**Background**

Operators who supply remote sites need freight delivered where there is no road or runway, without risking a crew. They need an unmanned cargo helicopter with two rotors in tandem, so that loads needn't be balanced closely under a single mast. It is a middle-priced working machine: cost matters, but not ahead of a safe return. About 40 will be built a year.

**Goals**

- Take off at no more than 1,400 kg. The empty mass should be 750 kg, which leaves 650 kg for load and fuel.
- Carry 500 kg spread over a cabin floor, or 300 kg on one standard 1.2 x 0.8 m pallet, 0.6 m high in all, loaded from the side with the rotors stopped.
- Carry a slung load of up to 650 kg, through manoeuvres of 2.5 g.
- Hover at full mass at sea level.
- Hold fuel for three hours of cruise.
- Fly its route and land without a pilot.

**Constraints**

- If one engine stops, both rotors must stay driven. If all power is lost, the aircraft must be able to land by autorotation.
- The loss of one electrical supply, or of one flight computer, must not end the flight.
- A landing at 3 g and full mass must leave no permanent set.
- With the rotors turning, it must fit a cleared length of 13 m.
- With its blades off, it must fit a storage bay 7.4 m long, 2.4 m wide and 3.2 m high.
- It stands and flies outdoors, in rain, from -20 to +40 °C.
- Ground power is 28 V DC.

# The design

## What 1,400 kg asks of the rotors and frame

Each rotor lifts 6.87 kN in a hover. A 7.2 m rotor sweeps 40.7 m², so its ideal power is 6867^1.5 / √(2 x 1.225 x 40.7) = 57 kW. I assume an overall efficiency of 0.55 for plain, overlapping rotors. The pair then needs about 207 kW.

The frame has three cases: 650 kg on the hook at 2.5 g (15.9 kN), a 3 g landing (41 kN), and the cabin's load in that landing.

## Fitting two large rotors into 13 m

| Choice | Alternative | Why it loses |
|---|---|---|
| 7.2 m rotors, masts 4.44 m apart, overlapping | Two 6.5 m rotors end to end | They cover 66 m², not 70. Masts 6.5 m apart leave 0.9 m of the 7.4 m bay for nose and tail together |
| One engine at each end of the cabin | Both behind it | 84 kg moves 3.1 m aft, and the balance point 0.19 m |
| Belt from engine to shaft | Combining gearbox | It needs fixed alignment; a belt tolerates engines on rubber mounts, and can be the clutch |
| Rear gearbox level with the front one, rotor on a tower | Gearbox 0.7 m higher | The shaft would have to climb 0.7 m in the short space behind the rear belt |

The overlapping blades must never meet. The rear hub stands 700 mm higher, and gears hold each blade about midway between two of the other rotor's, to within 1.3°.

## One shaft that cannot slip

Bevel gears of 12 and 47 teeth turn the rotors at 540 rpm from a shaft at 2,115 rpm. Only shafts, tubes, splines, bolted or welded flanges, flexible discs and gears lie between the rotors. The belts join from outside that path, each through sprag freewheels, so a stopped engine drops out.

Without a hanger bearing, a single 70 x 2 mm aluminium tube 2.69 m long would whirl at about 1,590 rpm, below running speed. Two tubes of 1.24 m put that at about 7,500 rpm, taking the discs as radially stiff.

| Axis | Needs | Has |
|---|---|---|
| Rotor mast | 207 kW / 2 / 56.5 rad/s = 1.83 kN·m | 1.85 kN·m rated; two 117 kW engines, less 7%, give 1.92 at peak. The need rests on an assumed efficiency, so the margin isn't shown; mast and teeth must be worked out for the peak |
| Shaft, one engine's full torque | 528 N·m, or 37 MPa in the tube | Discs rated 800 N·m |
| Freewheel | 528 N·m | Two cages of 769 N·m |
| Belt | 528 / 0.14 m = 3.8 kN of pull | Seven ribs on 280 mm pulleys; rating to be confirmed |
| Swashplate servo | 100 N·m of blade moment (estimate) / 0.14 m = 0.7 kN a blade, or 2.1 kN for all three | 3 kN |

An actuator draws an idler outward inside the belt's slack side, through two springs. They follow the belt as it stretches.

The front rotor hangs on its gearbox's cover, and its lift draws the crown wheel toward the pinion. Six ribs and a ring, 38 mm deep, stiffen the cover, and the teeth have 0.4 mm of backlash when cold. At the rear, the mast has its own two bearings at the tower's top. A splined quill brings it torque only.

## Holding the blades, and keeping them off the roof

A blade of about 2.9 kg/m (estimate) pulls 2.9 x 56.5² x (3.6² - 0.61²) / 2 = 58 kN, and its tip weight, root doublers and insert bring that to about 65 kN. Two M16 bolts in double shear see 65,000 / (4 x 201) = 81 MPa. One elastomeric bearing, rated 100 kN, allows flap, lag and pitch. Fatigue of the hub, straps and spar's bolt holes has still to be worked out before release.

The front hub is only 295 mm above the roof, which keeps the mast's overhang to about 475 mm. The price is a flap stop at -1°, where the rear rotor has -10°. Sprung pawls prop the standing blades and fly clear as the rotor speeds up. The computers limit the front disc's tilt to 2°, and to 1° toward the tail. Opposite sideways tilts of 2° still give 6.87 kN x sin 2° x 4.44 m = 1.06 kN·m of yaw. The two collectives pitch the aircraft.

## A cabin with a door in its side and a hook in its belly

Large openings would interrupt a stressed skin, so a welded steel frame carries the loads. It is heavier, but the cowls then needn't carry these loads.

- **Hook:** two 100 mm deep beams share it. At the bolt holes, 3.99 kN x 524 mm / 8,040 mm³ = 260 MPa, against 355 at yield.
- **Floor:** the worst beam takes 1.04 kN of a spread 500 kg, or 193 MPa at 3 g. A 300 kg pallet, evenly spread, puts 1.2 kN on it over 0.8 m, or 290 MPa. A stiff one just behind the front end beam could put 2.2 kN there, or 520 MPa, so loose boards must carry part of it to that end beam.
- **Landing:** the cross tubes are the springs. With the balance point midway between the masts, a rear leg takes 11.6 kN x 431 mm / 13,900 mm³ = 360 MPa, against about 500 for 7075-T6. The rear tube's wall is 7 mm and the front one's 5, because the rear bears more. Rubber-lined clamps let the tubes flex without wringing the longerons.

## Making forty a year

| Pieces | Material | Process, and what it asks |
|---|---|---|
| Cabin frame, trusses | S355 tube | Sawn and welded; straight members, with sleeves where bolts cross |
| Cross tubes; skids | 7075; 6061 | Bent soft, then aged; wide bends |
| Cowls; cabin skin | 5052 sheet, 0.8 mm | Pressed; rolled. Tabs join the seams |
| Gearbox case | A356 | Investment cast; only faces, bores and holes are cut |
| Gearbox base, front cover, hubs, straps | 7075 plate | Milled; inside corners suit a cutter |
| Bevel gears | 16MnCr5 | Turned, teeth milled, case-hardened, lapped in pairs |
| Masts, quill | 42CrMo4 | Turned from hollow bar, hobbed; relief grooves let the hob run out |
| Blades | 6061 spar and skins, foam core | Extruded spar, bonded; constant section |
| Fuel tanks | HDPE | Rotationally moulded; one opening, on top |
| Bulkheads, firewalls | Stainless 304 | Laser-cut flat |

Moulded composite blades could be twisted and would save hover power. For 240 blades a year I take one extrusion die over moulds and lay-up, and accept the loss.

Engines, radiators, servos, dampers, bearings, belts, hook, computers and valves are bought.

## Two supplies for the flight controls, and cool air for the engines

Each engine's generator and a battery feed one 28 V bus. Every servo, computer, engine control unit and fuel pump is fed from both buses, with its own fuse on each. The two main looms run along opposite sides of the cabin's roof deck. No cable crosses onto a rotor.

Fans draw air through openings under the roof and two radiators per engine, then over the engine and out through the belly. Cables and hoses bend at three diameters or more. Each 105-litre tank feeds one engine, and a cross-feed valve joins them if a pump fails.

## Building it, and getting an engine out

1. Weld and line the cabin, then fit the landing gear.
2. Put each engine in its truss from the open end, and bolt the truss to the cabin.
3. Add gearboxes, pulley shafts on picked shims, and clutches, then the hanger bearing and the drive tubes.
4. Fit rotor heads, tanks, cooling and avionics.
5. Close the skin and door, and fit the blades last.

For service, a firewall unscrews, so that its engine can come out through the cabin and the side door. The service hatches are screwed on, which saves hinges but slows access.

## Where it meets the brief, and where it doesn't

| Target | Verdict |
|---|---|
| Empty mass 750 kg | **Missed:** about 862 kg (estimate), before looms, hoses and fluids |
| 650 kg of load and fuel | **Missed:** under 540 kg at 1,400 kg; 500 kg of cargo leaves almost no fuel. Is that enough for the buyer, or must at least 112 kg come out of frame and engines, at a higher price? |
| Pallet through the side | Met: the opening is 1,310 x 707 mm, the pallet's side 1,200 x 600 |
| Floor loads | **Missed** for pallets: hook screws stand 10 mm proud and the sheet is 1.2 mm, so pallets need loose boards, which aren't in the model yet. A spread load is to be tested. 500 kg on one pallet could yield a beam at 3 g |
| Slung 650 kg at 2.5 g | **Missed:** 862 + 650 = 1,512 kg, over the take-off limit. Even with 112 kg out, 650 kg on the hook leaves nothing for fuel, so the buyer must also say what slung load is enough. Strength is to be tested; the beams hold, but the 1,000 kg hook's dynamic margin needs its supplier's word |
| Hover at full mass | To be tested; 207 kW of a 218 kW peak leaves little |
| Three hours' fuel | To be tested; 210 litres allows 70 l/h |
| Flying and landing unpiloted | To be tested |
| One engine out | To be tested: the other drives both rotors, but can't hover at full mass, and its belt's rating is still to be confirmed. The heights and speeds from which it can land on one engine must be worked out |
| Autorotation | To be tested, once the rate of descent and the rotors' stored energy are worked out |
| One supply or computer lost | To be tested; two buses, three computers. A dead bus stops one of each engine's two radiator fans, so cooling on the other must be worked out |
| Safe return with a servo jammed | **Missed:** each servo needs a second ball screw in series, which still moves the swashplate if the first jams. Its room and mass must be worked out |
| 3 g landing | **Missed** with a stiff pallet, until boards spread its load. Otherwise to be tested as a whole; cross tubes and floor beams hold on paper |
| 13 m, rotors turning | Met: 11.64 m |
| Storage bay | Met: 6.65 x 2.12 x 2.85 m, within 7.4 x 2.4 x 3.2 |
| Rain, -20 to +40 °C | To be tested; 54 kW of radiator an engine has little margin at +40 °C, and needs checking against the engine supplier's heat figure |
| 28 V ground power | Met: a 28 V, 150 A socket feeds one bus |
| Middle price | Not costed |

Two more risks remain. The bare frame's first modes, at about 7 and 8 Hz (estimate), lie close to the rotors' 9 Hz, so lag damping and frame stiffness must be worked out, and a ground-resonance test must come before the first run. The front blades turn about 2 m above the ground, so nobody may approach until they stop. A yellow film on each side of the nose says so. The blades' circle ends about 3 m from it, and letters can be read from about 200 times their height (assumed). Letters of 15 mm would thus be read only at the circle's edge; these are 40 mm high, and read from 8 m. The cargo door has no such film yet, and needs one.

## Servos that can jam

The model that follows still has single-screw servos. The second screws hold up its release; the mass waits for the buyer's answer.

design.py (build123d, millimetres) builds the pieces and their assembly, and ends with product, the parts list, where each made piece names the folder of its shop programs. Its other words: bodies: what moves as one, the first standing still; joins: how the copies of a body hold; joints: a tree, each at 0 in the pose drawn; stops: copies that meet at the end of a range; loops: pins that close a linkage; couples: gears, screws, belts and cables; springs: their two ends; cables: drawn only; order: each copy with the way it comes from, and how far; show: about six seconds of the product at work; carries: the load of its use; yearly: how many are made in a year; spec: the ratings, loads, sizes and flows of such a product; drives: what moves each axis; tools: tool points with their payload; balances: it walks, flies, swims or balances; tolerances: datums, sizes and fits that matter, by piece. Part 1 of 7:

FILE: design.py
"""Twin-engine tandem-rotor unmanned cargo helicopter. x runs from the nose to the tail, and the left side is -y."""

import math
from bisect import bisect
from collections import defaultdict
from contextlib import contextmanager
from functools import cache
from itertools import accumulate

from build123d import *
from build123d.topology.shape_core import SkipClean


# ---------------------------------------------------------------- Main axes
LENGTH, WIDTH = 6650, 1320
FRONT_MAST, REAR_MAST, FRONT_HUB_Z, REAR_RISE, ROTOR_RADIUS = 1330, 5770, 2060, 700, 3600
SHAFT_Z, ENGINE_Z, FRONT_BELT, REAR_BELT = 1454, 1010, 1859, 4946
DECK_Z = 1366  # the cabin's roof and the trusses' top

# ---------------------------------------------------------------- Standard parts
# Screws are of class 10.9, and those without a lock nut get thread-locking compound.
PITCH = {3: 0.5, 4: 0.7, 5: 0.8, 6: 1, 8: 1.25, 10: 1.5, 12: 1.75, 16: 2}
CLEARANCE = {3: 3.4, 4: 4.5, 5: 5.5, 6: 6.6, 8: 9, 10: 11, 12: 13.5}
CAP_HEAD = {5: (8.5, 4), 6: (10, 5), 8: (13, 6), 10: (16, 8), 12: (18, 10)}  # ISO 4762: diameter, key
BUTTON_HEAD = {3: (5.7, 2), 4: (7.6, 2.5), 5: (9.5, 3), 6: (10.5, 4), 8: (14, 5)}  # ISO 7380: diameter, key
LOCK_NUT = {6: (10, 5.2, 7), 8: (13, 6.8, 9.2), 10: (16, 8.4, 11.4), 12: (18, 10.8, 14.4), 16: (24, 14.8, 19.6)}  # ISO 7040: across flats, hexagon, height
THIN_NUT = {10: 16, 20: 30}  # ISO 4035: across flats
BEARINGS = {"6208": (40, 80, 18, "ball bearing 6208-2RS", 370), "6010": (50, 80, 16, "ball bearing 6010-2RS", 260), "61830": (150, 190, 20, "thin-section ball bearing 61830-2RS", 1400),
            "30208": (40, 80, 19.75, "taper roller bearing 30208", 420), "33208": (40, 80, 32, "taper roller bearing 33208", 730), "32013": (65, 100, 23, "taper roller bearing 32013", 630)}
TAPERS = {"30208": (18, 16), "33208": (32, 25), "32013": (23, 17.5)}  # ISO 355: the widths of cone and cup
SEALS = {"Pinion seal": (60, 85, 8), "Mast seal": (64, 85, 10)}  # DIN 3760
LARGE_WASHER, WASHER_DISH = (10.5, 30, 2.5), (19, 3)  # ISO 7093, M10; the flat and the rise of a dished one
SPLINE, SHAFT_TEETH, MAST_TEETH = dict(module=1, pressure=25, backlash=0.06, relief=15), 37, 58  # involute, side fit; the hob runs out in the relief
RIVET_NUT, RIVET, SLEEVE_WALL = {4: (6.1, 10), 6: (9.1, 14)}, 4, 3  # a rivet nut's hole and length
EDGE, SHAFT_FIT, SEAT_FIT, HUB_FIT = 0.5, 0.02, 0.03, 0.06  # bearings are pressed on m6 shafts and into N7 seats; pilots slide
CUP_FIT = 0.09  # a gearbox's cups are shrunk in, and stay tight in aluminium up to 85 degrees C

ALU, HARD_ALU, SHEET_ALU = "aluminium 6061-T6", "aluminium 7075-T6", "aluminium 5052-H32"
TUBE_STEEL, SHAFT_STEEL, GEAR_STEEL, STAINLESS = "structural steel S355", "alloy steel 42CrMo4", "case-hardening steel 16MnCr5", "stainless steel 304"
WHITE, GREY, LINING, BLACK, BLADE_GREY = "white paint", "dark grey paint", "#26272a paint", "black plastic", "#2a2e38 paint"
X, Y, Z, O = Vector(1, 0, 0), Vector(0, 1, 0), Vector(0, 0, 1), Vector(0, 0, 0)
FLIP = Rot(180, 0, 0)

# ---------------------------------------------------------------- Cabin and trusses
CABIN_TUBE, LONGERON_TUBE, CORNER_TUBE, END_TUBE = ("box", 40, 1.5, 40), ("box", 40, 2, 40), ("box", 40, 2.5, 40), ("box", 40, 1, 40)  # steel: width, wall, depth
HOOK_TUBE, SILL_TUBE, DOOR_POST_TUBE = ("box", 100, 1.5, 40), ("box", 70, 2, 40), ("box", 40, 2, 80)  # the frame stays elastic in a landing at 3.7 g, and with 650 kg on the hook at 2.5 g
FLOOR_TUBE, ROOF_TUBE, STRUT_TUBE, RAIL_TUBE = ("box", 40, 1.5, 30), ("box", 40, 1, 30), ("box", 25, 2, 25), ("box", 20, 1, 20)
CHORD_TUBE, HEAVY_TUBE, LIGHT_TUBE, DIAGONAL_TUBE, BRACE_TUBE = ("box", 30, 1.5, 60), ("box", 30, 2, 60), ("box", 30, 1.5, 30), ("tube", 25, 1.5), ("tube", 25, 1)
STRINGER_TUBE, BOW_TUBE = ("box", 50, 1.5, 50), ("box", 20, 2, 20)  # aluminium, under the skin
CABIN_XS, CABIN_Y, FLOOR_Z, POST_TOP, DECK_SHEET, FLOOR_SHEET, WALL_SHEET, FIREWALL = (2490, 4750), 589, 590, 1410, 1, 1.2, 0.6, 0.4
POST_XS, FLOOR_BEAM_XS, HOOK_X, HOOK_BOLTS, TANK_BEAM_X = (3180, 3885, 4590), (2980, 4010, 4380), 3550, (160, 90), 3880
LONGERON_XS, STRUT_TOP, STRINGER_XS, DECK_RAIL_Y, DOOR_POST_X = (1810, 4890), 980, (1650, 4860), 315, 4574
BRACES = {"Back stay": (0, 955, 640), "Upper stay": (0, 1005, 1295), "Fore brace": (1, 1290, 645), "Aft brace": (2, 645, 1290)}  # the bay, and the heights of its ends
FLOOR_BRACES = (("Long floor brace", 3015, 3430), ("Floor brace", 3975, 3675), ("Floor brace", 4045, 4345))  # x of the left and of the right end
ROOF_BOW_XS, BELLY_BOW_XS, DECK_RIVET_XS = (2496, 3180, 4744), (2496, 4625), (2600, 3280, 3960, 4640)
SPLAY, LOWER_CHORD_Z, FOOT_PLATE_SIZE, FOOT_BOLTS = 17, 720, (38, 124, 8), 92
CHORDS = {"Front chord": 1340, "Rear top chord": 1200, "Rear lower chord": 820}
DIAGONALS, DIAGONAL_RUN = ((70, 1), (420, -1), (770, 1)), 310
TRAY_BEAM_XS, NOSE_STAY_Y, TRAY_SCREW_X, TRAY_SCREW_Y = (1260, 1620), 120, 926, 168
# ---------------------------------------------------------------- Landing gear
TRACK, SKID_TUBE, SKID_XS, SKID_TIP = 2040, ("tube", 60, 3), (1660, 5040), (30, 320, 105)  # the tip: angle, radius, straight
SKID_PLUG = dict(long=15, thick=2, play=0.3)  # the play is for the glue
CROSS_TUBE_D, CROSS_TUBE_Z, CROSS_TUBE_XS, SADDLE_XS, CROSS_TUBE_BEND = 60, 510, (1870, 4830), (1800, 4900), 320
CROSS_TUBE_WALLS = {"Cross tube": 5, "Rear cross tube": 7}  # the rear one bears more of the weight
SADDLE, SADDLE_BOLTS, SADDLE_TIES, CHEEK = (245, 165, 104), (-95, -35, 35, 95), (75, 55), 4  # the ties lie so far to each side, and so high
BRACKET_XS, BRACKET = (2215, 4458), (140, 170)
CLAMP, LINER = dict(long=120, wide=40, bolts=96, cap=46, bore=76), dict(outside=78, lip=84, thick=3)  # the clamp squeezes its rubber liner by a ninth

# ---------------------------------------------------------------- Engines, belts and the synchronising shaft
SHAFT_D, FLANGE_D, FLANGE_PCD, FLANGE_THICK, FLANGE_HUB, FLANGE_LENGTH, FLEX_DISC = 40, 138, 110, 12, 58, 70, 26
SEAL_SLEEVE, SLEEVE_FIT, SPOOL = (55, 14), 0.06, dict(wall=4, rim=176, thick=6, pcd=158, bolt=6)  # the sleeve's bore and length; it stays tight down to -40 degrees C
END_WASHER, END_RECESS, DRIVE_TUBE, TUBE_SPIGOT = (48, 4), 17, (70, 2), 12
BLOCK = dict(x=94, wide=30, wall=8, foot=150, sole=12, bolts=124, shim=2)  # each shim is picked to bring its bearing into line with the two pinions
PULLEY_D, PULLEY_RIM, PULLEY_BORE, PULLEY_WEB, PULLEY_FLANGE = 280, 233, 96, 10, dict(d=136, thick=10, pcd=116)
GROOVES, GROOVE_PITCH, GROOVE_EDGE, GROOVE_TOP, GROOVE_DEEP, GROOVE_ANGLE, BELT_RIB, BELT_BACK = 7, 19, 12.5, 16.3, 17.5, 38, 13, 3  # ISO 4183, section SPB
SPRAGS = (54.765, 71.425, 21)  # Stieber DC5476B: inner race, outer race, width
IDLER_D, IDLER_Y, IDLER_STROKE, FORK = 140, 190, (115, 235), dict(gap=142, wall=8, high=26, back=110, bridge=15)  # the stroke suits belts from 1755 to 1850 long
CLUTCH_SPRING, SPRING_SEAT = dict(wire=5, outer=41, active_coils=9, free_length=128), dict(d=42, thick=3, nose=29)  # the two springs give 30 N/mm, and 1.8 kN as drawn
DRAW_BAR, SPRING_TRAVEL = dict(thick=16, springs=192, screws=44), (-6, 30)  # the fork's travel from the seats' noses to the bar
SHOULDER_SCREW = dict(d=12, long=120, thread=10, tip=16, head=(18, 9), key=6)  # ISO 7379
ACTUATOR, CLUTCH_BRACKET = dict(y=(419, 604), block=70, wide=104, rod=20, guides=80, screws=(432, 464)), dict(thick=20, arms=26, bridge=350, screws=(255, 325))
ENGINE_FEET, ENGINE_FOOT_Y, ENGINE_SOLE, ENGINE_MOUNT = (160, 500), 310, -220, (70, 40)
CYLINDERS = ((262, -1), (382, -1), (280, 1), (400, 1))  # x and side
CRANK_Z, SUMP_Z, SILENCER = -80, -180, dict(x=300, z=-365, d=120, long=540, ears=80, outlet=(375, -200), pipe=45)
TAILPIPES = {"Front tailpipe": (45, 90, 220), "Rear tailpipe": (270, 15, 130)}  # straight, bend, straight

# ---------------------------------------------------------------- Rotor gearboxes: z from the pinion's axis, x toward the cabin
MODULE, PINION_TEETH, CROWN_TEETH, FACE, SHIFT, BACKLASH, PRESSURE = 6, 12, 47, 47, 0.3, 0.4, 25  # the backlash is set cold; the rotor's lift and a hot case take some of it up
THICKENING, ROOT_FILLET = 0.3, 2.25  # the pinion's teeth gain what the crown's lose; the fillet is that at the large end
ROTOR_PHASES = (5, 3)  # in teeth of the crown wheel; to the nearest tooth, each blade passes midway between two of the other rotor's
CASE_BORE, CASE_WALL, CASE_Z, CASE_PCD, CASE_BOSS = 296, 5, (-76, 62), 316, 18
CASE_FACE, CASE_PAD, CARTRIDGE_D, CARTRIDGE_BOLTS, PLUG_FACE, PLUG_Z, BREATHER_Z = 185, 112, 96, 84, 159, -44, 34
PINION_BEARINGS, PINION_END, CARTRIDGE_TAIL, OIL_RETURN = (145, 260), 330, 100, (6, 42)  # the cones' back faces; the return slot's width and reach
GEARBOX_FEET, COVER = (110, 165), 10
COVER_RIBS = dict(deep=38, thick=5, ring=8, boss=15, gap=3, radius=11)  # under the front cover; they end so far from the case's wall
COVER_EDGE = dict(lip=2, ear=22)  # it stands so far over the case's wall, and has an ear at each screw and dowel
CROWN_BACK, MAST_FOOT, LOWER_BEARING_Z, UPPER_BEARING_Z, GALLERY = -56, -44, -60, 120, 12  # oil or grease enters the gallery, between a mast bearing and its seal
MAST_D, MAST_SHANK, MAST_BORE, MAST_FLANGE, MAST_PCD = 65, 64, 40, (110, 14), 90  # a cone passes freely over the shank, and is tight only on its own seat
QUILL_BORE, QUILL_SPLINE, QUILL_FLOAT, MUFF_D = 48, 24, 2, 72
HOUSING_FLANGE, HOUSING_PCD, HOUSING_SPIGOT, GUIDE_TOP = (160, 8), 138, 4, 416
WEEP_HOLE = dict(d=3.5, rise=1.5)  # its axis lies so far above the back of the mast seal
PUMP, MANIFOLD = dict(spigot=60, flange=100, screws=82, body=80, long=48, drive=11), dict(wide=30, thick=24, drop=115, screws=50)  # the spigot is wider than the lower bearing's cone
SHIM, CASE_DOWEL, MAST_DOWEL, DOWEL_SLIP = 0.5, (5, 16), (8, 14), 0.02  # shims are picked to set the mesh and the mast bearings' play
MAST_DOWEL_SLIP, MAST_DOWEL_POSITION = 0.06, 0.02  # the holes in a crown wheel and its shaft are jig-ground within this zone, so that any two go together
DOWEL_SLOT = 1  # the slot for a case's second dowel is so much longer than it is wide
SERVO_FOOT = dict(r=126, long=24, wide=76, base=8, floor=5, screws=62)
TOWER, TOWER_PLATE, HOSE_HOLE = (280, 2.5), 10, (25, 270)  # the hose holes' diameter and height

# ---------------------------------------------------------------- Rotors: z from the hub's middle, x along a blade, y toward its leading edge
BLADES, CONING, BLADE_PITCH = 3, 2.2, 8
FLAP, LAG, FEATHER = (-10, 20), 10, 16  # flap in flight, and lag and pitch each way; a standing rear blade droops 2 degrees at most onto its pawl
FRONT_STOP = -1  # the front blades pass over the roof, so a button on each horn ends their flapping here, and their pawls prop them just above level against their sag
HINGE_R, HUB_BORE, HUB_BOSS, HUB_ARM = 150, 60, (84, 56), 36
APERTURE = dict(inner=-95, outer=-10, wide=112, radius=20, band=22, rim=48)  # the hub's opening for a blade's bearing, from the hinge
ELASTOMER = dict(radius=56, spread=42, foot=50, screws=32, post=(-80, -45), bolts=(-67, 17), bolt=12)
DAMPER_LUG, DAMPER_POST, DAMPER = (130, -135), 250, dict(case=38, long=150, rod=16, inside=60)
STRAP = dict(thick=12, wide=70, fork=104, heel=-88, inner_gap=120, outer_gap=42, bends=(80, 233), radius=60, post=63)
ROOT_BOLT_X, ROOT_BOLT_Y, ROOT_BOLT = 365, 28, 16
DOUBLER, DOUBLER_TAIL, SPAR_BOLT_XS, SPAR_INSERT, TIP_WEIGHT = (8, 48), (130, 14), (520, 600, 680), (210, 35, 22), 25
CHORD, BLADE_THICK, PITCH_AXIS, BLADE_ROOT, ROOT_MITRE, BLADE_SKIN, BLADE_CAP = 230, 26, 62, 460, 60, 0.5, 1
SPAR = dict(solid=32, land=92, back=106)  # behind the leading edge: where its hollow begins, the skins begin, and it ends
HORN = dict(reach=140, thick=24, wide=24, root=60, heel=-80, flare=(96, 110))  # between the last two it widens to its fork
HORN_CRANK = dict(rise=34, run=38, feet=(57, 67), radius=10)  # where its upper and lower faces leave the flat; it keeps the pitch link near square to the horn at every pitch
PAWL = dict(x=-35, nose=66, thick=8, high=14, pin=6, swing=40, seat=(14, -10), slot=23)  # the spring's seat and the slot's end lie from its pivot
PAWL_SCREW = dict(d=PAWL["pin"], long=40, thread=5, tip=9.5, head=(10, 4.5), key=3)  # its pivot
PAWL_SPRING = dict(wire=0.8, outer=10, active_coils=7, free_length=36)  # the pawl's nose leaves the ring, and comes back, between 310 and 340 rpm
DROOP_RING = dict(d=152, high=62, rim=18, neck=72, holes=(22, 56))  # the lightening holes and how far out they lie
FRONT_SCALLOP, REAR_SCALLOP = 100.5, 104.1  # a droop ring's radius about each hinge, which sets that rotor's stops
DOG, CONING_CAP = (24, 5), (84, 14)  # the width and depth of the slots in the hub's boss; the cap's diameter and height
STOP_PAD = dict(d=16, high=11, dome=16, shank=(8, 8), seat=(-88, -12.5))  # it lies off the middle by what the mean pitch carries it across
MAST_NUT, TAB_WASHER = dict(d=50, pitch=1.5, outside=70, high=11, slots=(6, 2.5)), dict(outside=61, thick=1.25, tab=47.5)  # DIN 981 KM10 and DIN 5406 MB10
ROD_END = dict(ball=24, neck=14, wide=28, eye=34, thick=10, shoulder=24, tip=48, thread=10)
CLEVIS = dict(cheek=7, play=0.05, deep=22, beyond=12)  # the fork round a rod end: how far its slot reaches behind the bolt, and its cheeks beyond it
LINK_D, JAM, LINK_TRAVEL, FINE_PITCH = 16, 5, 4, 1  # a pitch link can run so far each way on its two threads
# Swashplate: z from its centre
SWASH_DROP, COLLECTIVE, CYCLIC = 260, 22, 10
SWASH_BALL = dict(bore=80, outside=130, wide=75, ring=50, ball=115)  # ISO 12240-1 GEH 80, which tilts 14 degrees
GUIDE_D = SWASH_BALL["bore"] - 0.15  # before its hard anodising; the steel ball still slides on it at 85 degrees C
SWASH_ARM, SERVO_R, LINK_R, SERVO_BALL_Z, LINK_BALL_Z, SCISSOR_R, DRIVER_ANGLE = (24, 20), 150, 195, -24, 20, 135, 35  # the driving scissor leads a pitch link by this angle
FIXED_PCD, ROTATING_PCD, ROTATING_D, RETAINER = 140, 204, 218, 4
SWASH_NIP, RACE_FIT = dict(fixed=0.6, rotating=0.4), 0.09  # the rings stand proud of their seats by more than their widths' tolerance, so the retainers clamp them; the fit holds to 60 degrees C
SCISSOR = dict(link=90, wide=24, lug=20, plate=5, pin=12, pivot=66)
DRIVE_COLLAR_Z, ANCHOR_Z = -145, -119
SERVO_RISE, SERVO_STROKE, SERVO = 226, 38, dict(case=46, long=136, rod=20, inside=66, motor=42)
SERVO_PLUG_XS = (-10, 10)  # for bus A and bus B

# ---------------------------------------------------------------- Skin
WALL, SEAM = 0.8, 2
# Every cut edge of a panel is broken 0.2 by hand before it is painted; the break isn't drawn
BELLY_Z, ROOF_TOP, WAIST = 467, 1765, 1030
# From the flat side to the roof and to the belly, the cabin's skin turns through these (angle, radius) and straights
SHOULDER, BILGE = [(6, 1100), 90, (13, 495), 4, (51, 235), 4, (20, 580)], [(13, 565), 4, (64, 148), 4, (13, 845)]
# Nose and tail: x, half width, belly, roof, height of the widest line, fullness above it, fullness below it
PARALLEL = (WIDTH / 2, BELLY_Z, ROOF_TOP, 970, 5, 6.5)
NOSE_ROWS = [(0, 24, 808, 852, 830, 2, 2), (12, 74, 765, 898, 830, 2, 2.1), (50, 145, 705, 975, 830, 2, 2.2), (130, 232, 640, 1082, 830, 2.05, 2.6),
             (290, 345, 576, 1240, 840, 2.1, 3.3), (530, 460, 526, 1425, 860, 2.2, 4.2), (800, 552, 494, 1623, 890, 2.35, 5), (1080, 616, 475, 1753, 920, 3, 5.7),
             (1380, 651, 468, ROOF_TOP, 955, 4.3, 6.3), (1640, *PARALLEL)]
TAIL_ROWS = [(4870, *PARALLEL), (5110, 648, 490, ROOF_TOP, 1010, 4.8, 6.2), (5400, 615, 572, ROOF_TOP, 1090, 4.2, 5.8), (5700, 560, 714, 1755, 1180, 3.5, 5.3),
             (6000, 485, 899, 1730, 1280, 2.9, 4.7), (6280, 395, 1098, 1680, 1360, 2.5, 4), (6490, 305, 1261, 1596, 1415, 2.3, 3.2),
             (6595, 208, 1348, 1526, 1435, 2.2, 2.5), (6638, 112, 1396, 1484, 1440, 2, 2.1), (LENGTH, 40, 1424, 1456, 1440, 2, 2)]
# Their curves are laid as narrow strakes, which face these ways (degrees from the side toward roof and belly)
LEANS = (0, 1.8, 4, 6.5, 9.5, 13, 16.5, 20, 24, 28, 32, 36, 40, 44, 48, 52, 56, 60, 64, 68, 72, 75.5, 79, 82, 85, 90)
# The eye-shaped recess in each cheek: its floor, brow and rear flank, each through three points (x, z, depth under the skin)
EYE = [((400, 1090, 0), (920, 985, 0), (1120, 1285, 44)), ((1190, 1362, 0), (540, 1228, 0), (1120, 1285, 44)), ((920, 985, 0), (1195, 1300, 0), (1120, 1285, 44))]
# Mast fairings: front, rear and half width above the foot and at the top; the foot's flare to front, rear and side, and its rise; the top's x, z and slope
PYLON = dict(low=(5180, 6440, 300), high=(5495, 6445, 250), foot=(500, 115, 100), rise=250, top=(5495, 2424, -0.168), full=(2.1, 3.2), taper=0.45)
COLLAR = dict(low=(965, 1930, 305), high=(1072, 1810, 278), foot=(200, 270, 105), rise=66, top=(1072, 1910, 0), full=(2.4, 2.1), taper=0.1)
# Seams: the nose's upper and lower edge, the cabin's ends, the pylon's, and the radius that joins that to the waist
NOSE_TOP_SEAM, NOSE_LOW_SEAM, CABIN_FRONT, CABIN_REAR, PYLON_SEAM, SEAM_RADIUS = 1700, 1930, 2460, 4780, 5900, 450
WINDOW, WINDOW_XS, WINDOW_ZS, HIGH_SILL = (645, 42), (2845, 4400), (1398, 1632), 1458  # length and radius; the sill over the door lies higher
DOOR, DOOR_HINGE_XS, DOOR_RIB_ZS, LATCH_Z, DOOR_SWING = (3210, 4560, 620, 1410), (3420, 3885, 4350), (745, 1220), 655, 100
DOOR_TONGUE, KEEPER, KEEPER_HIGH = dict(wide=24, thick=6, depth=28, reach=64), ("box", 100, 2, 20), 25  # the tongue turns down into a steel keeper on the sill
NOSE_HATCH = [(950, 700), (1465, 700), (1465, 1320), (1295, 1320)]
REAR_HATCH, FRONT_HATCH = (4970, 5490, 1160, 1715), (1780, 2320, 1160, 1640)
LOUVRES = {"Nose": (1402, 1470, 90, 3, 43, 8), "Front cowl": (2115, 1302, 245, 7, 44, 0), "Roof": (3450, 1510, 55, 5, 44, 0), "Rear cowl": (5810, 1510, 85, 3, 40, -3)}  # x, lowest z, length, count, pitch, slope
LOUVRE_WIDTH, COLLAR_VENTS = 12, (1940, 515, 26, 4, 40)  # the first vent's x and how far out it lies, length, count, pitch
SPY_HOLES, SPY_HOLE = {"Nose hatch": (1340, 1235), "Front hatch": (2058, 1540), "Rear hatch": (5250, 1460)}, 50  # in the right side's hatches
CATCHES = ((1030, 785, -1), (5457, 1460, 1))  # on the nose and rear hatches: x, z, and the way that the tongue points
WARNING = dict(outline=(160, 620, 700, 890, 20), thick=0.4)  # on each cheek, below the eye: from x, to x, from z, to z, radius
ENGINE_OPENING, HOOK_OPENING, TAIL_OPENING, OVAL = (1965, 2435, 750, 50), (2930, 4070, 860, 110), (5110, 5965, 640, 60), (805, 1165, 300, 149)  # from x, to x, width, radius
FRONT_NOTCH, REAR_NOTCH, REAR_SLOT_X, NOTCH_Z, MAST_HOLES = (1795, 1945), (4640, 4895), 4755, 562, (470, 440)
TAB, HATCH_STRAP, TAB_SCREWS, SKIN_SCREW_PITCH = (44, 16, 6), (64, 16, 2), 28, 260
# Ribs tie nose, tail and pylon to the trusses: x, the heights of their ends, and those of their lugs
RIBS = {"Nose rib": (826, (400, 1700), (505, 700, 790, 925, 1380, 1520, 1620)), "Front rib": (1649, (400, 1730), (475, 610, 790, 940, 1090, 1235, 1440, 1600, 1700)),
        "Tail rib": (5695, (740, 1670), (880, 1040, 1165, 1270, 1420, 1560))}
RIB, RIB_LUG, RIB_EAR, EYE_DENT = dict(thick=2, band=35, gap=2.5, notch=10), (12, 6), (24, 50, 3, 38), (960, 1330, 55)  # the ear's last size is its hole's height; the nose rib steps in behind the eye
NOSE_HATCH_TAB_ZS, SEAM_TAB_ANGLES = (740, 920, 1110, 1205), (35, 66)  # along the nose hatch's leading edge, and round the rear cowl's curve
NOSE_SCREW_XS, NOSE_SCREW_Z, LOW_SCREW_Z = (1530, 1595), 790, 672
BAFFLE = dict(thick=0.5, inset=12, window=(298, 540), lap=20, rivet_zs=(560, 700, 1020, 1340, 1520, 1660), lap_zs=(620, 1020, 1200))  # the middle panel's opening: its half width and its sill
PYLON_RIB_Z, PYLON_LUG_XS, PYLON_TAB_ZS = 2060, (5500, 5700, 5870, 5960, 6190, 6350), (1920, 2110, 2240)
HINGE, HINGE_SCREWS = dict(long=64, leaf=24, thick=2, knuckle=9, off=5, holes=16), 40

# ---------------------------------------------------------------- Fuel, cooling, hook and avionics
TANK, TANK_XY, TANK_RADIUS, TANK_WALL = (990, 410, 280), (3695, 315), 45, 3  # 105 litres each
LID = dict(at=(-180, 0), d=196, thick=4, gasket=2, opening=150, pcd=176, screws=8, nuts=(156, 5), ports=39)  # nuts: the bore and thickness of the nut ring
TANK_PORT, PORT_ANGLES, PORT_SEAL = 42, (200, 320, 80), (3, 3.5, 2.4)  # filler, pump, vent; the O-ring's cord, how far outside the port it lies, and the depth of its groove
TANK_STRAP, STRAP_FOOT, TANK_BEAD = ("rect", 2, 0, 25), 26, (40, 240, 12)
FILLER_NECK, GROMMET = 56, dict(hole=64, flange=78, lip=68, thick=3)
FUEL_VALVE, VALVE_SPOTS = (70, 50, 60), {"front": (2760, -230), "rear": (4540, 230), "cross-feed": (4270, -200)}
COOLER, COOLER_XS, COOLER_Y = dict(wide=210, high=200, thick=45, fan=40, screws=140, necks=160), (2950, 4380), 435
HEADER_TANK = dict(long=100, wide=210, high=66, ears=244, cap=-55, neck=30)
RADIATOR, RADIATOR_Y, RADIATOR_SCREWS, FAN = (420, 56, 310), 310, 300, (280, 45)
RADIATOR_NECKS, RADIATOR_STUDS = (180, 260), (180, 40)  # to each side of its middle, and above the deck
BULKHEAD = dict(shaft=150, duct=(572, 1505), side_slot=(545, 1418, 36, 90), top_slot=(255, 1708, 210, 36), fill=(24, 1625), screws=(1580, 1725, 1762))  # y, z, and a slot's width and height; the screws' heights
AIR_FILTER, AIR_DUCT, AIR_FILTER_XS, AIR_FILTER_Y = (110, 150, 120), 45, (3050, 4330), -440  # diameter, length, and the height of its axis
HOOK_FLANGE, HOOK_Z = (200, 130, 16), 415
LASHING_XS, LASHING_Y, LASHING_RING = (2490, 2980, 4010, 4750), 480, dict(foot=36, thick=5, ring=44, wire=8)
TRAY, TRAY_X = (810, 370, 3), 1240
HOOD, HOOD_POSTS, HOOD_POST = (270, 360, 0.8), (1072, 1296), (8, 200)
BOARD, BOARD_XY, STANDOFF, OUTLET_X, OUTLET_PITCH, OUTLET_HIGH = (165, 170, 1.6), (1163, 92), 11, 70, 15.2, 14
OUTLET_PEGS = dict(d=3, four_poles=8.02, two_poles=6.17, off=2.33)  # Molex Mega-Fit 76829: a socket's pegs lie so far to each side, and so far off its middle
OUTLET_ROWS = {-1: ("SERVO1", "SERVO2", "SERVO3", "COMPUTER1", "COMPUTER2", "COMPUTER3", "SENSORS", "LINK", "HOOK", "ENGINE1", "STOP"),  # on the front edge
               1: ("PUMP1", "PUMP2", "VALVES", "ENGINE2", "FAN1", "FAN2", "SERVO4", "SERVO5", "SERVO6", "AUX", "CLUTCH")}
BOARD_OUTLETS = {name: (edge * OUTLET_X, edge * (5 - k) * OUTLET_PITCH) for edge, names in OUTLET_ROWS.items() for k, name in enumerate(names)}
BOARD_INLETS, BOARD_HOLES = {"BUS": (0, -17), "GND": (0, 17)}, [(0, 0), *((edge * (OUTLET_X - 16.5), round(k * OUTLET_PITCH, 1)) for edge in (-1, 1) for k in (-4.5, -1.5, 1.5, 4.5))]
AVIONICS = {"Battery": ((180, 165, 130), "battery LiFePO4 25.6 V 20 Ah with protection, charge limiter and thermistor", 5200, BLACK, [(1410, -90), (1410, 90)]),
            "Flight computer": ((130, 104, 56), "flight computer 28 V 1 A with two supply and CAN inputs, inertial unit, satellite receiver and air data", 750, GREY, [(1000, -120), (1000, 0), (1000, 120)]),
            "Data link": ((64, 130, 40), "data link radio 28 V 1.5 A with CAN", 420, "aluminium", [(885, -118), (885, 118)])}
SOCKETS = {"Battery": [(60, -41), (60, 41)], "Flight computer": [(x, y) for x in (-40, 0, 40) for y in (-26, 26)], "Data link": [(0, -32), (0, 32)], "Altimeter": [(0, -27)],
           "Junction box": [(x, y) for x in (-17, 17) for y in range(-60, 61, 24)], "Fuel valve": [(0, -12), (0, 12)]}
BREAKER, BREAKER_XY, BREAKER_PITCH, BREAKER_STUDS, BUS_BAR = (80, 30, 90), (1555, 85), 40, (24, 8), (20, 104, 3)  # the studs stand so far from its middle, and so high
ALTIMETER, ALTIMETER_X = (90, 110, 36), 895
JUNCTION, TRAY_JUNCTION, JUNCTION_SPOTS = (70, 150, 40), (1283, 78), ((3090, 220), (4400, 220))
# ---------------------------------------------------------------- Fittings on the skin
ANTENNA_XS, ANTENNA_Y, ANTENNA_LEAD, WHIP_LEAN = (3000, 4600), 400, -135, 14  # the lead comes through the roof so far ahead
STOP_BUTTON, MASTER_SWITCH, SOCKET, PITOT, EARTH_POINT, CAMERA = (2195, 925), (2660, 682), (5440, 965), (910, 1115), (3650, 1527), (580, -110)
AIR_PROBE, SERVICE_SOCKET, TAIL_LIGHT, DRAIN_MAST = (890, 1205), (1535, 668), (6510, 1290), (4990, -200)
BLADE_SENSOR = (4450, 100)  # it lies nearly flush in the roof, under the front blades' tips


# ================================================================ Modelling and placing
PIECES, SHAPES, PLACES, HOLES, COPIES, STEP_OF = {}, {}, defaultdict(list), defaultdict(set), {}, {}
BODIES, JOINS, JOINTS, LOOPS, COUPLES, DRIVES, STOPS, SPRINGS, CABLES, STEPS = defaultdict(list, airframe=[]), [], [], [], [], [], [], [], [], [[]]


def made(name, material, finish, *sizes, **words):
    """Enters a made piece, with the function that builds it from these sizes."""
    def enter(build):
        PIECES[name], SHAPES[name] = {"folder": name.lower().replace(" ", "_"), "material": material, "finish": finish, **words}, (build, sizes)
        return build
    return enter


def bought(name, sold_as, finish, grams, *sizes, **words):
    def enter(build):
        PIECES[name], SHAPES[name] = {"bought": sold_as, **({"finish": finish, "grams": grams} if finish else {}), **words}, (build, sizes)
        return build
    return enter


@cache
def shape(name):
    build, sizes = SHAPES[name]
    return build(*sizes)


def copies(name):
    return [place * shape(name) for place in PLACES[name]]


def thread(d, start, end, male=False, pitch=None):
    return {"male": male, "d": d, "pitch": pitch or PITCH[d], "from": xyz(start), "to": xyz(end)}


def xyz(point, digits=3):
    return [round(v, digits) + 0 for v in Vector(point)]


def polar(radius, angle, z=0):
    return Vector(radius * math.cos(math.radians(angle)), radius * math.sin(math.radians(angle)), z)


def aim(at, z, x=None):
    """The place at a point whose z points this way, and whose x points as nearly as it can toward x."""
    z = Vector(z).normalized()
    return Location(Plane(at, z_dir=z) if x is None else Plane(at, x_dir=Vector(x) - z * z.dot(Vector(x)), z_dir=z))


def half_section(*corners):
    return Face(Wire.make_polygon([(r, 0, z) for r, z in corners]))


def steps(start, outside, inside=0, edge=EDGE, relief=None):
    """Half section of a turned piece from z = start upward. outside and inside list (diameter, z where it ends); edges that stand out are chamfered, and a groove of diameter relief gets sloping feet."""
    def stairs(sizes):
        return [(d / 2, z) for (d, end), begin in zip(sizes, [start, *(z for _, z in sizes)]) for z in (begin, end)]
    corners = [Vector(p) for p in stairs(outside) + stairs(inside if isinstance(inside, list) else [(inside, outside[-1][1])])[::-1]]
    cut = []
    for a, b, c in zip(corners[-1:] + corners, corners, corners[1:] + corners[:1]):
        size = edge if b.X and (b - a).cross(c - b).Z > 0 else 1.5 * (2 * b.X == relief)
        size = next((side for side in ((a - b).length, (c - b).length) if side < size + 0.05), size) if size else 0
        cut += [b + (a - b).normalized() * size, b + (c - b).normalized() * size] if size else [b]
    return half_section(*dict.fromkeys((round(p.X, 6), round(p.Y, 6)) for p in cut))


def rod(d, start, end):
    return Solid.make_cylinder(d / 2, (Vector(end) - Vector(start)).length, Plane(start, z_dir=Vector(end) - Vector(start)))


def slab(x, y, z):
    return Solid.make_box(x[1] - x[0], y[1] - y[0], z[1] - z[0], Plane((x[0], y[0], z[0])))


def tapped(d, at, along, depth, pitch=None):
    """A blind thread, with the tap drill's run-out behind it."""
    at, along, pitch = Vector(at), Vector(along), pitch or PITCH[d]
    return rod(d, at, at + along * depth).fuse(rod(round(d - pitch + 0.01, 1), at, at + along * (depth + 3 * pitch)))


def screw_holes(name):
    """The holes that the screws and fittings in this piece call for."""
    return [tapped(d, at, along, depth) if blind else rod(d, at, Vector(at) + Vector(along) * depth) for at, along, d, depth, blind in sorted(HOLES[name])]


def drill_for_screws(name):
    if HOLES[name]:
        add(screw_holes(name), mode=Mode.SUBTRACT)


@contextmanager
def built_aside(name, way=Z, travel=300, path=None, **words):
    """What is put inside this block is built on the bench, and then goes in as one."""
    STEPS.append([])
    yield
    bench = STEPS.pop()
    STEPS[-1] += [{"group": name, "steps": bench}, {"put": ["@" + name], **({"path": [xyz(p) for p in path]} if path else {"from": xyz(way.normalized(), 6), "travel": travel}), **words}]


class Site:
    """A frame of reference on one body, in which copies are placed. With hand -1 all is mirrored in its XZ plane."""

    def __init__(self, place=Location(), body="airframe", hand=1):
        self.place, self.body, self.hand, self.plane = place, body, hand, Plane(place)

    def way(self, *v):
        v = Vector(*v)
        return self.plane.x_dir * v.X + self.plane.y_dir * (v.Y * self.hand) + self.plane.z_dir * v.Z

    def point(self, *v):
        return self.plane.origin + self.way(*v)

    def at(self, local=Location(), body=None, hand=1):
        plane = Plane(local)
        return Site(aim(self.point(plane.origin), self.way(plane.z_dir), self.way(plane.x_dir)), body or self.body, self.hand * hand)

    def on(self, body):
        return Site(self.place, body, self.hand)

    def put(self, piece, local=Location(), way=Z, travel=100, flips=False, same_step=False, step=None, after=None, **joins):
        """Places a copy, and enters it in the order of assembly: last, or straight after another copy. A piece that flips is turned over where the site is mirrored."""
        place = self.at(local).place * (FLIP if flips and self.hand < 0 else Location())
        PLACES[piece].append(place)
        copy = f"{piece}-{len(PLACES[piece])}"
        COPIES[copy] = (piece, Plane(place))
        BODIES[self.body].append(copy)
        JOINS.extend([copy, other, kind] for kind, others in joins.items() for other in ([others] if isinstance(others, str) else others))
        order, host = STEP_OF[after] if after else (STEPS[-1], None)
        n = order.index(host) + 1 if after else len(order)
        move, neighbour = step or {"from": xyz(self.way(way).normalized(), 6), "travel": travel}, (order[n:] if after else order[-1:]) + [{}]
        if same_step is True or same_step and neighbour[0].get("put", [""])[0].startswith(piece + "-") and all(neighbour[0].get(k) == v for k, v in move.items()):
            neighbour[0]["put"].append(copy)
        else:
            order.insert(n, {"put": [copy], **move})
            STEP_OF[copy] = (order, order[n])
        return copy

    def hole(self, copy, at, along, d, depth, blind=False):
        piece, plane = COPIES[copy]
        start = plane.to_local_coords(self.point(at))
        HOLES[piece].add((tuple(xyz(start)), tuple(xyz(plane.to_local_coords(self.point(at) + self.way(along)) - start, 6)), d, depth, blind))

    def screw(self, d, length, at, out=Z, through=(), into=None, grip=0, nut=False, button=False, blind=False, alone=False, then=()):
        """A screw whose head bears at a point, with its holes. grip is what it clamps; a lock nut may follow. then is its way on, once it is out of its hole."""
        at, out, size = Vector(at), Vector(out).normalized(), f"M{d}x{length}"
        name = ("Button screw " if button else "Screw ") + size
        bought(name, ("ISO7380 " if button else "ISO4762 ") + size, None, 0, d, length, button)(make_screw)
        for copy in [through] if isinstance(through, str) else through:
            self.hole(copy, at + out * 2, -out, CLEARANCE[d], grip + 4)
        if into:
            depth = length - grip + 1.5 * PITCH[d]
            self.hole(into, at - out * grip, -out, d, depth, blind)
            piece, plane = COPIES[into]
            tap = thread(d, *(plane.to_local_coords(self.point(at - out * s)) for s in (grip, grip + depth)))
            if "bought" in PIECES[piece] and tap not in PIECES[piece].setdefault("threads", []):
                PIECES[piece]["threads"].append(tap)
        copy = self.put(name, aim(at, out), out, length + 2, same_step=not (alone or then) and "if alike",
                        step=then and {"path": [xyz(self.way(out) * (length + 2)), *map(xyz, then)]})
        if nut:
            self.lock_nut(d, at - out * grip, -out, length - grip + 2)
        return copy

    def shear_bolt(self, d, grip, at, out=Z):
        """A bolt for reamed holes, whose plain shank fills all that it clamps, and its lock nut."""
        at, name, length = Vector(at), f"Shear bolt M{d}x{grip:g}", math.ceil(grip + LOCK_NUT[d][2] + 2 * PITCH[d])
        bought(name, f"close-tolerance shear bolt M{d}, class 10.9, for a grip of {grip:g}", "zinc steel", round(0.00617 * d * d * (length + 1.5 * d)), d, grip, length,
               material=SHAFT_STEEL, threads=[thread(d, Z * (PITCH[d] - grip), -Z * length, male=True)])(make_shear_bolt)
        self.put(name, aim(at, out, Z if abs(Vector(out).X) > 0.9 else X), out, length + 2, same_step="if alike")
        self.lock_nut(d, at - out * grip, -out, length - grip + 2)

    def lock_nut(self, d, at, out, travel):
        bought(f"Lock nut M{d}", f"ISO7040 M{d}", None, 0, d)(make_lock_nut)
        self.put(f"Lock nut M{d}", aim(at, out), out, travel)

    def sleeve(self, d, tube, at, out, long):
        """A crush sleeve for a bolt, through both walls of a tube: welded into steel, bonded into aluminium."""
        at, out, material = Vector(at), Vector(out).normalized(), PIECES[COPIES[tube][0]]["material"]
        name, finish, join = (f"Steel sleeve M{d}x{long:g}", GREY, "weld") if material == TUBE_STEEL else (f"Alloy sleeve M{d}x{long:g}", "aluminium", "glue")
        made(name, TUBE_STEEL if join == "weld" else ALU, finish, CLEARANCE[d], d + 2 * SLEEVE_WALL, long)(make_ring)
        self.hole(tube, at + out * 2, -out, d + 2 * SLEEVE_WALL + 0.1, long + 4)
        self.put(name, aim(at, -out), out, long + 2, same_step="if alike", after=tube, **{join: tube})

    def tube_screw(self, d, length, at, out, through, tube, grip, **words):
        """A button screw into a rivet nut in a tube's wall. The nut is upset behind the wall, and is drawn as pressed in"""
        seat, (hole, long) = Vector(at) - Vector(out).normalized() * grip, RIVET_NUT[d]
        bought(f"Rivet nut M{d}", f"knurled blind rivet nut M{d}, flush head", "zinc steel", round(0.005 * long * (hole ** 2 - d ** 2), 1), d, hole, long, threads=[thread(d, O, Z * long)])(make_ring)
        self.hole(tube, seat + out * 2, -out, hole, 8)
        self.put(f"Rivet nut M{d}", aim(seat, -out), out, long + 2, same_step="if alike", after=tube, press=tube)
        self.screw(d, length, at, out, through, grip=grip, button=True, **words)

    def rivet(self, at, out, sheet, thick, tube, wall=None):
        grip = round(thick + (wall or SHAPES[COPIES[tube][0]][1][1][2]), 1)
        bought(f"Rivet {RIVET}x{grip:g}", f"RIVET {RIVET}x{grip:g}", None, 0, grip)(make_rivet)
        for copy in (sheet, tube):
            self.hole(copy, Vector(at) + out * 2, -out, RIVET + 0.1, grip + 4)
        self.put(f"Rivet {RIVET}x{grip:g}", aim(at, out), out, 10, same_step="if alike")

    def dowel(self, d, long, at, out, into):
        """Half of it is pressed into one piece, and the next slips over the rest."""
        bought(f"Dowel {d}x{long}", f"ISO2338 {d}x{long}", None, 0, 0, d, long, EDGE)(make_ring)
        return self.put(f"Dowel {d}x{long}", aim(Vector(at) - out * long / 2, out), out, long, same_step="if alike", press=into)

    def joint(self, name, kind, moves, at=O, axis=Z, **words):
        JOINTS.append({"name": name, "type": kind, "on": self.body, "moves": moves, "at": xyz(self.point(at)), "axis": xyz(self.way(axis), 6), **words})

    def bearing(self, size, local, outer_body, inner_body, way=Z, travel=60, outer=(), inner=()):
        """A rolling bearing's two rings, each pressed on what is named. A taper bearing's z runs from the cone's back face to the cup's."""
        return self.on(outer_body).put(f"Bearing {size} outer", local, way, travel, press=outer), self.on(inner_body).put(f"Bearing {size} inner", local, same_step=True, press=inner)


AIRFRAME = Site()
SIDES = {"Left": AIRFRAME.at(hand=-1), "Right": AIRFRAME}


# ================================================================ Standard parts
def make_screw(d, length, button):
    across, key = (BUTTON_HEAD if button else CAP_HEAD)[d]
    high = 0.55 * d if button else d
    crown = [(across / 2, 0.25 * high), (0.41 * across, 0.6 * high), (0.62 * key, high)] if button else [(across / 2, 0.9 * high), (across / 2 - 0.1 * high, high)]
    with BuildPart() as screw:
        revolve(half_section((0, -length), (d / 2, -length), (d / 2, 0), (across / 2, 0), *crown, (0, high)), Axis.Z)
        with BuildSketch(Plane.XY.offset(high)):
            RegularPolygon(key / 2, 6, major_radius=False)
        extrude(amount=-0.55 * high, mode=Mode.SUBTRACT)
    return screw.part

def make_nut(d, across, hexagon, high):
    with BuildPart() as nut:
        with BuildSketch():
            RegularPolygon(across / 2, 6, major_radius=False, rotation=0)
        extrude(amount=hexagon)
        Cylinder(0.47 * across, high, align=(Align.CENTER, Align.CENTER, Align.MIN))
        Hole(d / 2)
    return nut.part


def make_shear_bolt(d, grip, length):
    with BuildPart() as bolt:
        with BuildSketch():
            RegularPolygon(LOCK_NUT[d][0] / 2, 6, major_radius=False)
        extrude(amount=0.6 * d)
        revolve(steps(-length, [(d, PITCH[d] - grip), (d - SHAFT_FIT, 0)], 0, 0), Axis.Z)
    return bolt.part


def make_lock_nut(d):
    return make_nut(d, *LOCK_NUT[d])


def make_rivet(grip):
    dome = [(0.875 * RIVET, 0), (0.7 * RIVET, 0.33 * RIVET), (0.35 * RIVET, 0.55 * RIVET), (0, 0.6 * RIVET)]
    with BuildPart() as rivet:
        revolve(half_section(*((r, -grip - z) for r, z in dome[::-1]), (RIVET / 2, -grip), (RIVET / 2, 0), *dome), Axis.Z)
    return rivet.part


def make_ring(bore, outside, high, edge=0, low=0):
    with BuildPart() as ring:
        revolve(steps(low, [(outside, high)], bore, edge), Axis.Z)
    return ring.part


def make_bolted_ring(bore, outside, high, d, spots):
    with BuildPart() as ring:
        add(make_ring(bore, outside, high))
        with Locations(spots):
            Hole(CLEARANCE[d] / 2)
    return ring.part


def spline_sizes(teeth):
    """The diameters of a shaft's tips and roots, and of the bore that its hub is broached from."""
    return [SPLINE["module"] * (teeth + more) for more in (2, -2.5, -1.8)]


def spline_outline(teeth, hub=False):
    """The corners of a spline's section, with a gap on x: the shaft's, or the hole in its hub."""
    module, pressure = SPLINE["module"], math.radians(SPLINE["pressure"])
    pitch_r, tooth = module * teeth / 2, math.pi * module / 2 - SPLINE["backlash"] * (not hub)
    involute = lambda r: math.tan(a := math.acos(pitch_r * math.cos(pressure) / r)) - a
    flank = [(r, math.degrees(tooth / 2 / pitch_r + involute(pitch_r) - involute(r))) for rise in ((-0.9, 0, 1.1) if hub else (-1.25, 0, 1.05)) for r in [pitch_r + module * rise]]
    return [tuple(polar(r, (k + 0.5) * 360 / teeth + way * half))[:2] for k in range(teeth) for way in (-1, 1) for r, half in flank[::-way]]


def cut_spline(teeth, start, end):
    """Hobs a shaft between two heights."""
    with BuildSketch(Plane.XY.offset(start)) as gaps:
        Circle(spline_sizes(teeth)[0] / 2 + 1)
        Polygon(*spline_outline(teeth), align=None, mode=Mode.SUBTRACT)
    return extrude(gaps.sketch, end - start, mode=Mode.SUBTRACT)


def broach_spline(teeth, start, end):
    with BuildSketch(Plane.XY.offset(start)) as hole:
        Polygon(*spline_outline(teeth, hub=True), align=None)
    return extrude(hole.sketch, end - start, mode=Mode.SUBTRACT)


def make_ball_ring(ball, outside, wide):
    with BuildPart() as ring:
        Cylinder(outside / 2, wide)
        Sphere(ball / 2 + 0.02, mode=Mode.SUBTRACT)
    return ring.part


def make_ball(ball, bore, neck, wide):
    with BuildPart() as part:
        Sphere(ball / 2)
        Cylinder(ball, wide, mode=Mode.INTERSECT)
        if neck:
            Cylinder(neck / 2, wide)
        Hole(bore / 2)
    return part.part


for size, (bore, outside, wide, sold_as, grams) in BEARINGS.items():
    track, (cone, cup) = bore + 0.35 * (outside - bore), TAPERS.get(size, (wide, wide))
    bought(f"Bearing {size} outer", sold_as, "steel", round(0.6 * grams), track + 0.1, outside, wide, 0, wide - cup)(make_ring)
    bought(f"Bearing {size} inner", sold_as, "steel", round(0.4 * grams), bore, track, cone)(make_ring)
for name, sizes in SEALS.items():
    bought(name, "radial shaft seal {}x{}x{} FKM".format(*sizes), "black rubber", 45, *sizes, material="rubber FKM")(make_ring)
for d, across in THIN_NUT.items():
    bought(f"Thin nut M{d}", f"ISO4035 M{d}" + "x1.5" * (d > 10), None, 0, d, across, d / 2, d / 2)(make_nut)


# ================================================================ Tubes and sheets
CHORD_DEEP = CHORD_TUBE[3]


def stock_section(kind, size, wall, depth=0):
    with BuildSketch() as section:
        if kind == "tube":
            Circle(size / 2)
            Circle(size / 2 - wall, mode=Mode.SUBTRACT)
        else:
            Rectangle(size, depth)
            if kind == "box":
                Rectangle(size - 2 * wall, depth - 2 * wall, mode=Mode.SUBTRACT)
    return section.sketch


def make_member(name, section, length, mitres):
    """A sawn tube along z; its mitres lean about y."""
    with BuildPart() as member:
        extrude(Plane.XY.offset(-100) * stock_section(*section), length + 200)
        for z, mitre, keep in zip((0, length), mitres, (Keep.TOP, Keep.BOTTOM)):
            split(bisect_by=Plane(Z * z, z_dir=(-math.tan(math.radians(mitre)), 0, 1)), keep=keep)
        drill_for_screws(name)
    return member.part


def walk(run, at=O, heading=0):
    """Follows straights and (angle, radius) bends in the XY plane. Gives each stretch's start, middle, end and last heading."""
    stretches = []
    for step in run:
        if isinstance(step, tuple):
            side = math.copysign(90, step[0])
            centre = at + polar(step[1], heading + side)
            middle, end = (centre + polar(step[1], heading - side + share * step[0]) for share in (0.5, 1))
            heading += step[0]
        else:
            middle, end = None, at + polar(step, heading)
        stretches.append((at, middle, end, heading))
        at = end
    return stretches


def run_edges(run, at=O, heading=0):
    return [Edge.make_three_point_arc(a, middle, b) if middle else Edge.make_line(a, b) for a, middle, b, _ in walk(run, at, heading)]


def make_bent(name, section, run):
    """Tube or strip that starts along x and bends in the XY plane."""
    with BuildPart() as bent:
        sweep(Plane.YZ * stock_section(*section), Wire(run_edges(run)))
        drill_for_screws(name)
    return bent.part


def make_sheet(name, long, wide, thick, radius=5):
    with BuildPart() as sheet:
        with BuildSketch():
            RectangleRounded(long, wide, radius)
        extrude(amount=thick)
        drill_for_screws(name)
    return sheet.part


@made("Deck", SHEET_ALU, LINING)
def make_deck():
    """It lies on the upper longerons and the roof beams, and is notched for the corner posts."""
    long, wide = CABIN_XS[1] - CABIN_XS[0], 2 * CABIN_Y
    with BuildPart() as deck:
        with BuildSketch():
            Rectangle(long + CABIN_TUBE[1], wide + CABIN_TUBE[1])
            with GridLocations(long, wide, 2, 2):
                RectangleRounded(CORNER_TUBE[1] + 6, CORNER_TUBE[3] + 6, 4, mode=Mode.SUBTRACT)
        extrude(amount=DECK_SHEET)
        drill_for_screws("Deck")
    return deck.part


def upper_clamp_height():
    return FLOOR_Z - CABIN_TUBE[1] / 2 - CROSS_TUBE_Z


@made("Clamp cap", ALU, "black paint", CLAMP["cap"])
@made("Clamp block", ALU, "black paint", upper_clamp_height())
def make_clamp_half(high):
    half = CLAMP["long"] / 2
    with BuildPart() as clamp:
        with BuildSketch():
            Polygon((-half, 1), (half, 1), (half, high), (-half, high), align=None)
            Circle(CLAMP["bore"] / 2, mode=Mode.SUBTRACT)
        extrude(amount=CLAMP["wide"] / 2, both=True)
        add([rod(CLEARANCE[8], (x, 0, 0), (x, high, 0)) for x in (-CLAMP["bolts"] / 2, CLAMP["bolts"] / 2)], mode=Mode.SUBTRACT)
    return clamp.part


@bought("Clamp liner", f"half of a split rubber bush {CROSS_TUBE_D}x{LINER['outside']}x{CLAMP['wide']} with lips, 70 Shore A", "black rubber", 60, material="rubber CR")
def make_clamp_liner():
    """It lets the cross tube lean and draw through as it flexes, so that it doesn't wring the longeron."""
    half = CLAMP["wide"] / 2
    with BuildPart() as liner:
        revolve(steps(-half - LINER["thick"], [(LINER["lip"], -half), (LINER["outside"], half), (LINER["lip"], half + LINER["thick"])], CROSS_TUBE_D, 0), Axis.Z, 180)
    return liner.part


@made("Saddle cheek", ALU, "aluminium")
def make_saddle_cheek():
    """The origin lies on the skid's axis."""
    (long, high, top), low = SADDLE, -18
    with BuildPart() as cheek:
        with BuildSketch() as face:
            Polygon((-long / 2, low), (long / 2, low), (long / 2, 45), (top / 2, low + high), (-top / 2, low + high), (-long / 2, 45), align=None)
            fillet(face.vertices(), 12)
        extrude(amount=CHEEK / 2, both=True)
        drill_for_screws("Saddle cheek")
    return cheek.part


@made("Wheel bracket", ALU, "aluminium")
def make_wheel_bracket():
    """A ground-handling wheel hooks under its beak."""
    (long, high), low = BRACKET, -18
    with BuildPart() as bracket:
        with BuildSketch() as face:
            Polygon((-long / 2, low), (long / 2, low), (long / 2, 70), (38, 85), (30, 112), (long / 2, 118), (55, low + high), (5, low + high), (-12, 105), (-55, 100), (-long / 2, 45), align=None)
            fillet(face.vertices(), 7)
        extrude(amount=CHEEK / 2, both=True)
        drill_for_screws("Wheel bracket")
    return bracket.part


made("Bracket pin", SHAFT_STEEL, "zinc steel", CLEARANCE[8], 24, SKID_TUBE[1], EDGE)(make_ring)


# ================================================================ Drive
BEARING_HALF = BEARINGS["6208"][2] / 2
PULLEY_SHAFT_HALF, HANGER_HALF = BLOCK["x"] + BEARING_HALF + FLANGE_LENGTH, BEARING_HALF + FLANGE_LENGTH
HANGER_X = (FRONT_BELT + REAR_BELT) / 2
LONG_TUBE = HANGER_X - FRONT_BELT - PULLEY_SHAFT_HALF - HANGER_HALF - 2 * FLEX_DISC
SHORT_TUBE = REAR_MAST - PINION_END - REAR_BELT - PULLEY_SHAFT_HALF - 2 * FLEX_DISC
BELT_SPAN = SHAFT_Z - ENGINE_Z
SHAFT_END = END_RECESS + 1
SHAFT_TIP, SHAFT_ROOT, FLANGE_BORE = spline_sizes(SHAFT_TEETH)
SHAFT_SPLINE = FLANGE_LENGTH - SHAFT_END - SPLINE["relief"]
PULLEY_WIDE, PULLEY_SPOTS = (GROOVES - 1) * GROOVE_PITCH + 2 * GROOVE_EDGE, [polar(PULLEY_FLANGE["pcd"] / 2, a) for a in range(0, 360, 45)]
RACE_HALF, FREEWHEEL_BORE, FREEWHEEL_SEAT, FREEWHEEL_BEARING = SPRAGS[2] + 0.2, *BEARINGS["6010"][:3]
FREEWHEEL_HALF = RACE_HALF + FREEWHEEL_BEARING


def coupling_holes(face=0):
    """Three threads for this flange's screws, and three windows for the heads of its neighbour's."""
    return [rod((10, 20)[k % 2], polar(FLANGE_PCD / 2, 60 * k, face - FLANGE_THICK), polar(FLANGE_PCD / 2, 60 * k, face)) for k in range(6)]


SLEEVE_Z = 2 - FLANGE_LENGTH
SET_BACK = SLEEVE_Z + SEAL_SLEEVE[1] + FLANGE_THICK
SPOOL_HALF = (FRONT_BELT - PULLEY_SHAFT_HALF - FRONT_MAST - PINION_END) / 2 - SET_BACK - FLEX_DISC
SPOOL_SPOTS = [polar(SPOOL["pcd"] / 2, a) for a in range(30, 360, 60)]


@made("Spool flange", HARD_ALU, "aluminium", SET_BACK)
@made("Shaft flange", HARD_ALU, "aluminium", 0)
def make_shaft_flange(face, splined=True):
    """Behind its nose it has a seat for a seal's sleeve. Where the face is set back, the hub reaches through the flex disc."""
    plate = [(FLANGE_D, face), (FLANGE_HUB, 0)] if face else [(FLANGE_HUB, -FLANGE_THICK), (FLANGE_D, 0)]
    with BuildPart() as flange:
        revolve(steps(-FLANGE_LENGTH, [(SHAFT_D + 12, SLEEVE_Z), (SEAL_SLEEVE[0] + SLEEVE_FIT, SLEEVE_Z + SEAL_SLEEVE[1]), *plate],
                      [(SHAFT_TIP + 0.6, SLEEVE_Z), (FLANGE_BORE, -END_RECESS), (END_WASHER[0] + 2, 0)]), Axis.Z)
        add(coupling_holes(face), mode=Mode.SUBTRACT)
        if splined:
            broach_spline(SHAFT_TEETH, -FLANGE_LENGTH, 0)
    return flange.part


made("Seal sleeve", "bearing steel 100Cr6", "steel", SEAL_SLEEVE[0], SEALS["Pinion seal"][0], SEAL_SLEEVE[1], EDGE)(make_ring)  # the lip's track: hardened, and plunge-ground


@made("Spool half", HARD_ALU, "aluminium")
def make_spool_half():
    """Two of them, rim to rim, float between the two flex discs that join the front pinion to its pulley shaft."""
    hollow = FLANGE_PCD + 22
    with BuildPart() as half:
        revolve(steps(-SPOOL_HALF, [(SPOOL["rim"], SPOOL["thick"] - SPOOL_HALF), (hollow + 2 * SPOOL["wall"], 0)], [(hollow, -FLANGE_THICK), (FLANGE_PCD - 30, 0)]), Axis.Z)
        add(coupling_holes(), mode=Mode.SUBTRACT)
        with Locations(SPOOL_SPOTS):
            Hole(SPOOL["bolt"] / 2)
    return half.part


@made("Tube flange", ALU, "aluminium")
def make_tube_flange():
    d, wall = DRIVE_TUBE
    with BuildPart() as flange:
        revolve(steps(-FLANGE_THICK - 2 * TUBE_SPIGOT, [(d - 2 * wall - 0.3, -FLANGE_THICK - TUBE_SPIGOT), (d - 1, -FLANGE_THICK), (FLANGE_D, 0)], d - 14), Axis.Z)
        add(coupling_holes(), mode=Mode.SUBTRACT)
    return flange.part


for name, span in (("Long drive tube", LONG_TUBE), ("Short drive tube", SHORT_TUBE)):
    made(name, ALU, "aluminium", DRIVE_TUBE[0] - 2 * DRIVE_TUBE[1], DRIVE_TUBE[0], span - 2 * (FLANGE_THICK + TUBE_SPIGOT))(make_ring)
made("End washer", SHAFT_STEEL, "zinc steel", CLEARANCE[12], *END_WASHER, EDGE)(make_ring)
made("Pulley spacer", ALU, "aluminium", SHAFT_D + 0.1, FREEWHEEL_BORE + 4, BLOCK["x"] - BEARING_HALF - FREEWHEEL_HALF, EDGE)(make_ring)
# Two cages to a pulley give three times the engine's torque. They overrun a stopped engine; they are drawn locked, as plain rings
bought("Freewheel", "sprag freewheel cage DC5476B, 769 Nm", "steel", 180, *SPRAGS)(make_ring)


@made("Pulley hub", GEAR_STEEL, "steel")
def make_pulley_hub(stock=0):
    """The freewheel's outer race, with a sealed bearing at each end that carries the belt's pull and keeps the grease in."""
    seat, face = FREEWHEEL_SEAT - SEAT_FIT - stock, PULLEY_WEB / 2
    with BuildPart() as hub:
        revolve(steps(-FREEWHEEL_HALF, [(PULLEY_BORE - HUB_FIT + stock, face), (PULLEY_FLANGE["d"], face + PULLEY_FLANGE["thick"]), (PULLEY_BORE - 4, FREEWHEEL_HALF)],
                      [(seat, -RACE_HALF), (SPRAGS[1] - stock, RACE_HALF), (seat, FREEWHEEL_HALF)]), Axis.Z)
        with Locations(PULLEY_SPOTS):
            Hole(4)
    return hub.part


@bought("Flex disc", "flexible coupling disc 138, cord-reinforced with six steel bushes, 800 Nm and 2000 Nm at peak", "#202020 paint", 520)
def make_flex_disc():
    with BuildPart() as disc:
        add(Pos(0, 0, 3) * make_ring(FLANGE_PCD - 30, FLANGE_D, FLEX_DISC - 6))
        with PolarLocations(FLANGE_PCD / 2, 6):
            Cylinder(12, FLEX_DISC, align=(Align.CENTER, Align.CENTER, Align.MIN))
            Hole(5.1)
    return disc.part


@made("Hanger shaft", SHAFT_STEEL, "steel", HANGER_HALF, ())
@made("Pulley shaft", GEAR_STEEL, "steel", PULLEY_SHAFT_HALF, ((FREEWHEEL_BORE + SHAFT_FIT, FREEWHEEL_HALF - 0.5), (SPRAGS[0], RACE_HALF)))
def make_stub_shaft(half, collars, splined=True, stock=0):
    """It is splined at both ends. collars lists (diameter, half length) toward its middle; the pulley shaft's last is the freewheel's inner race."""
    end, seat = half - SHAFT_END, half - FLANGE_LENGTH
    sizes = [(SHAFT_TIP, end), (SHAFT_ROOT, seat + SPLINE["relief"]), *((d + stock, z) for d, z in ((SHAFT_D + SHAFT_FIT, seat), *collars))]
    with BuildPart() as shaft:
        revolve(steps(-end, [(d, -z) for (d, _), (_, z) in zip(sizes, sizes[1:])] + sizes[::-1], relief=SHAFT_ROOT), Axis.Z)
        for way in (-1, 1):
            add(tapped(12, Z * way * end, -Z * way, 24), mode=Mode.SUBTRACT)
            if splined:
                cut_spline(SHAFT_TEETH, way * end, way * (end - SHAFT_SPLINE - 2))
    return shaft.part
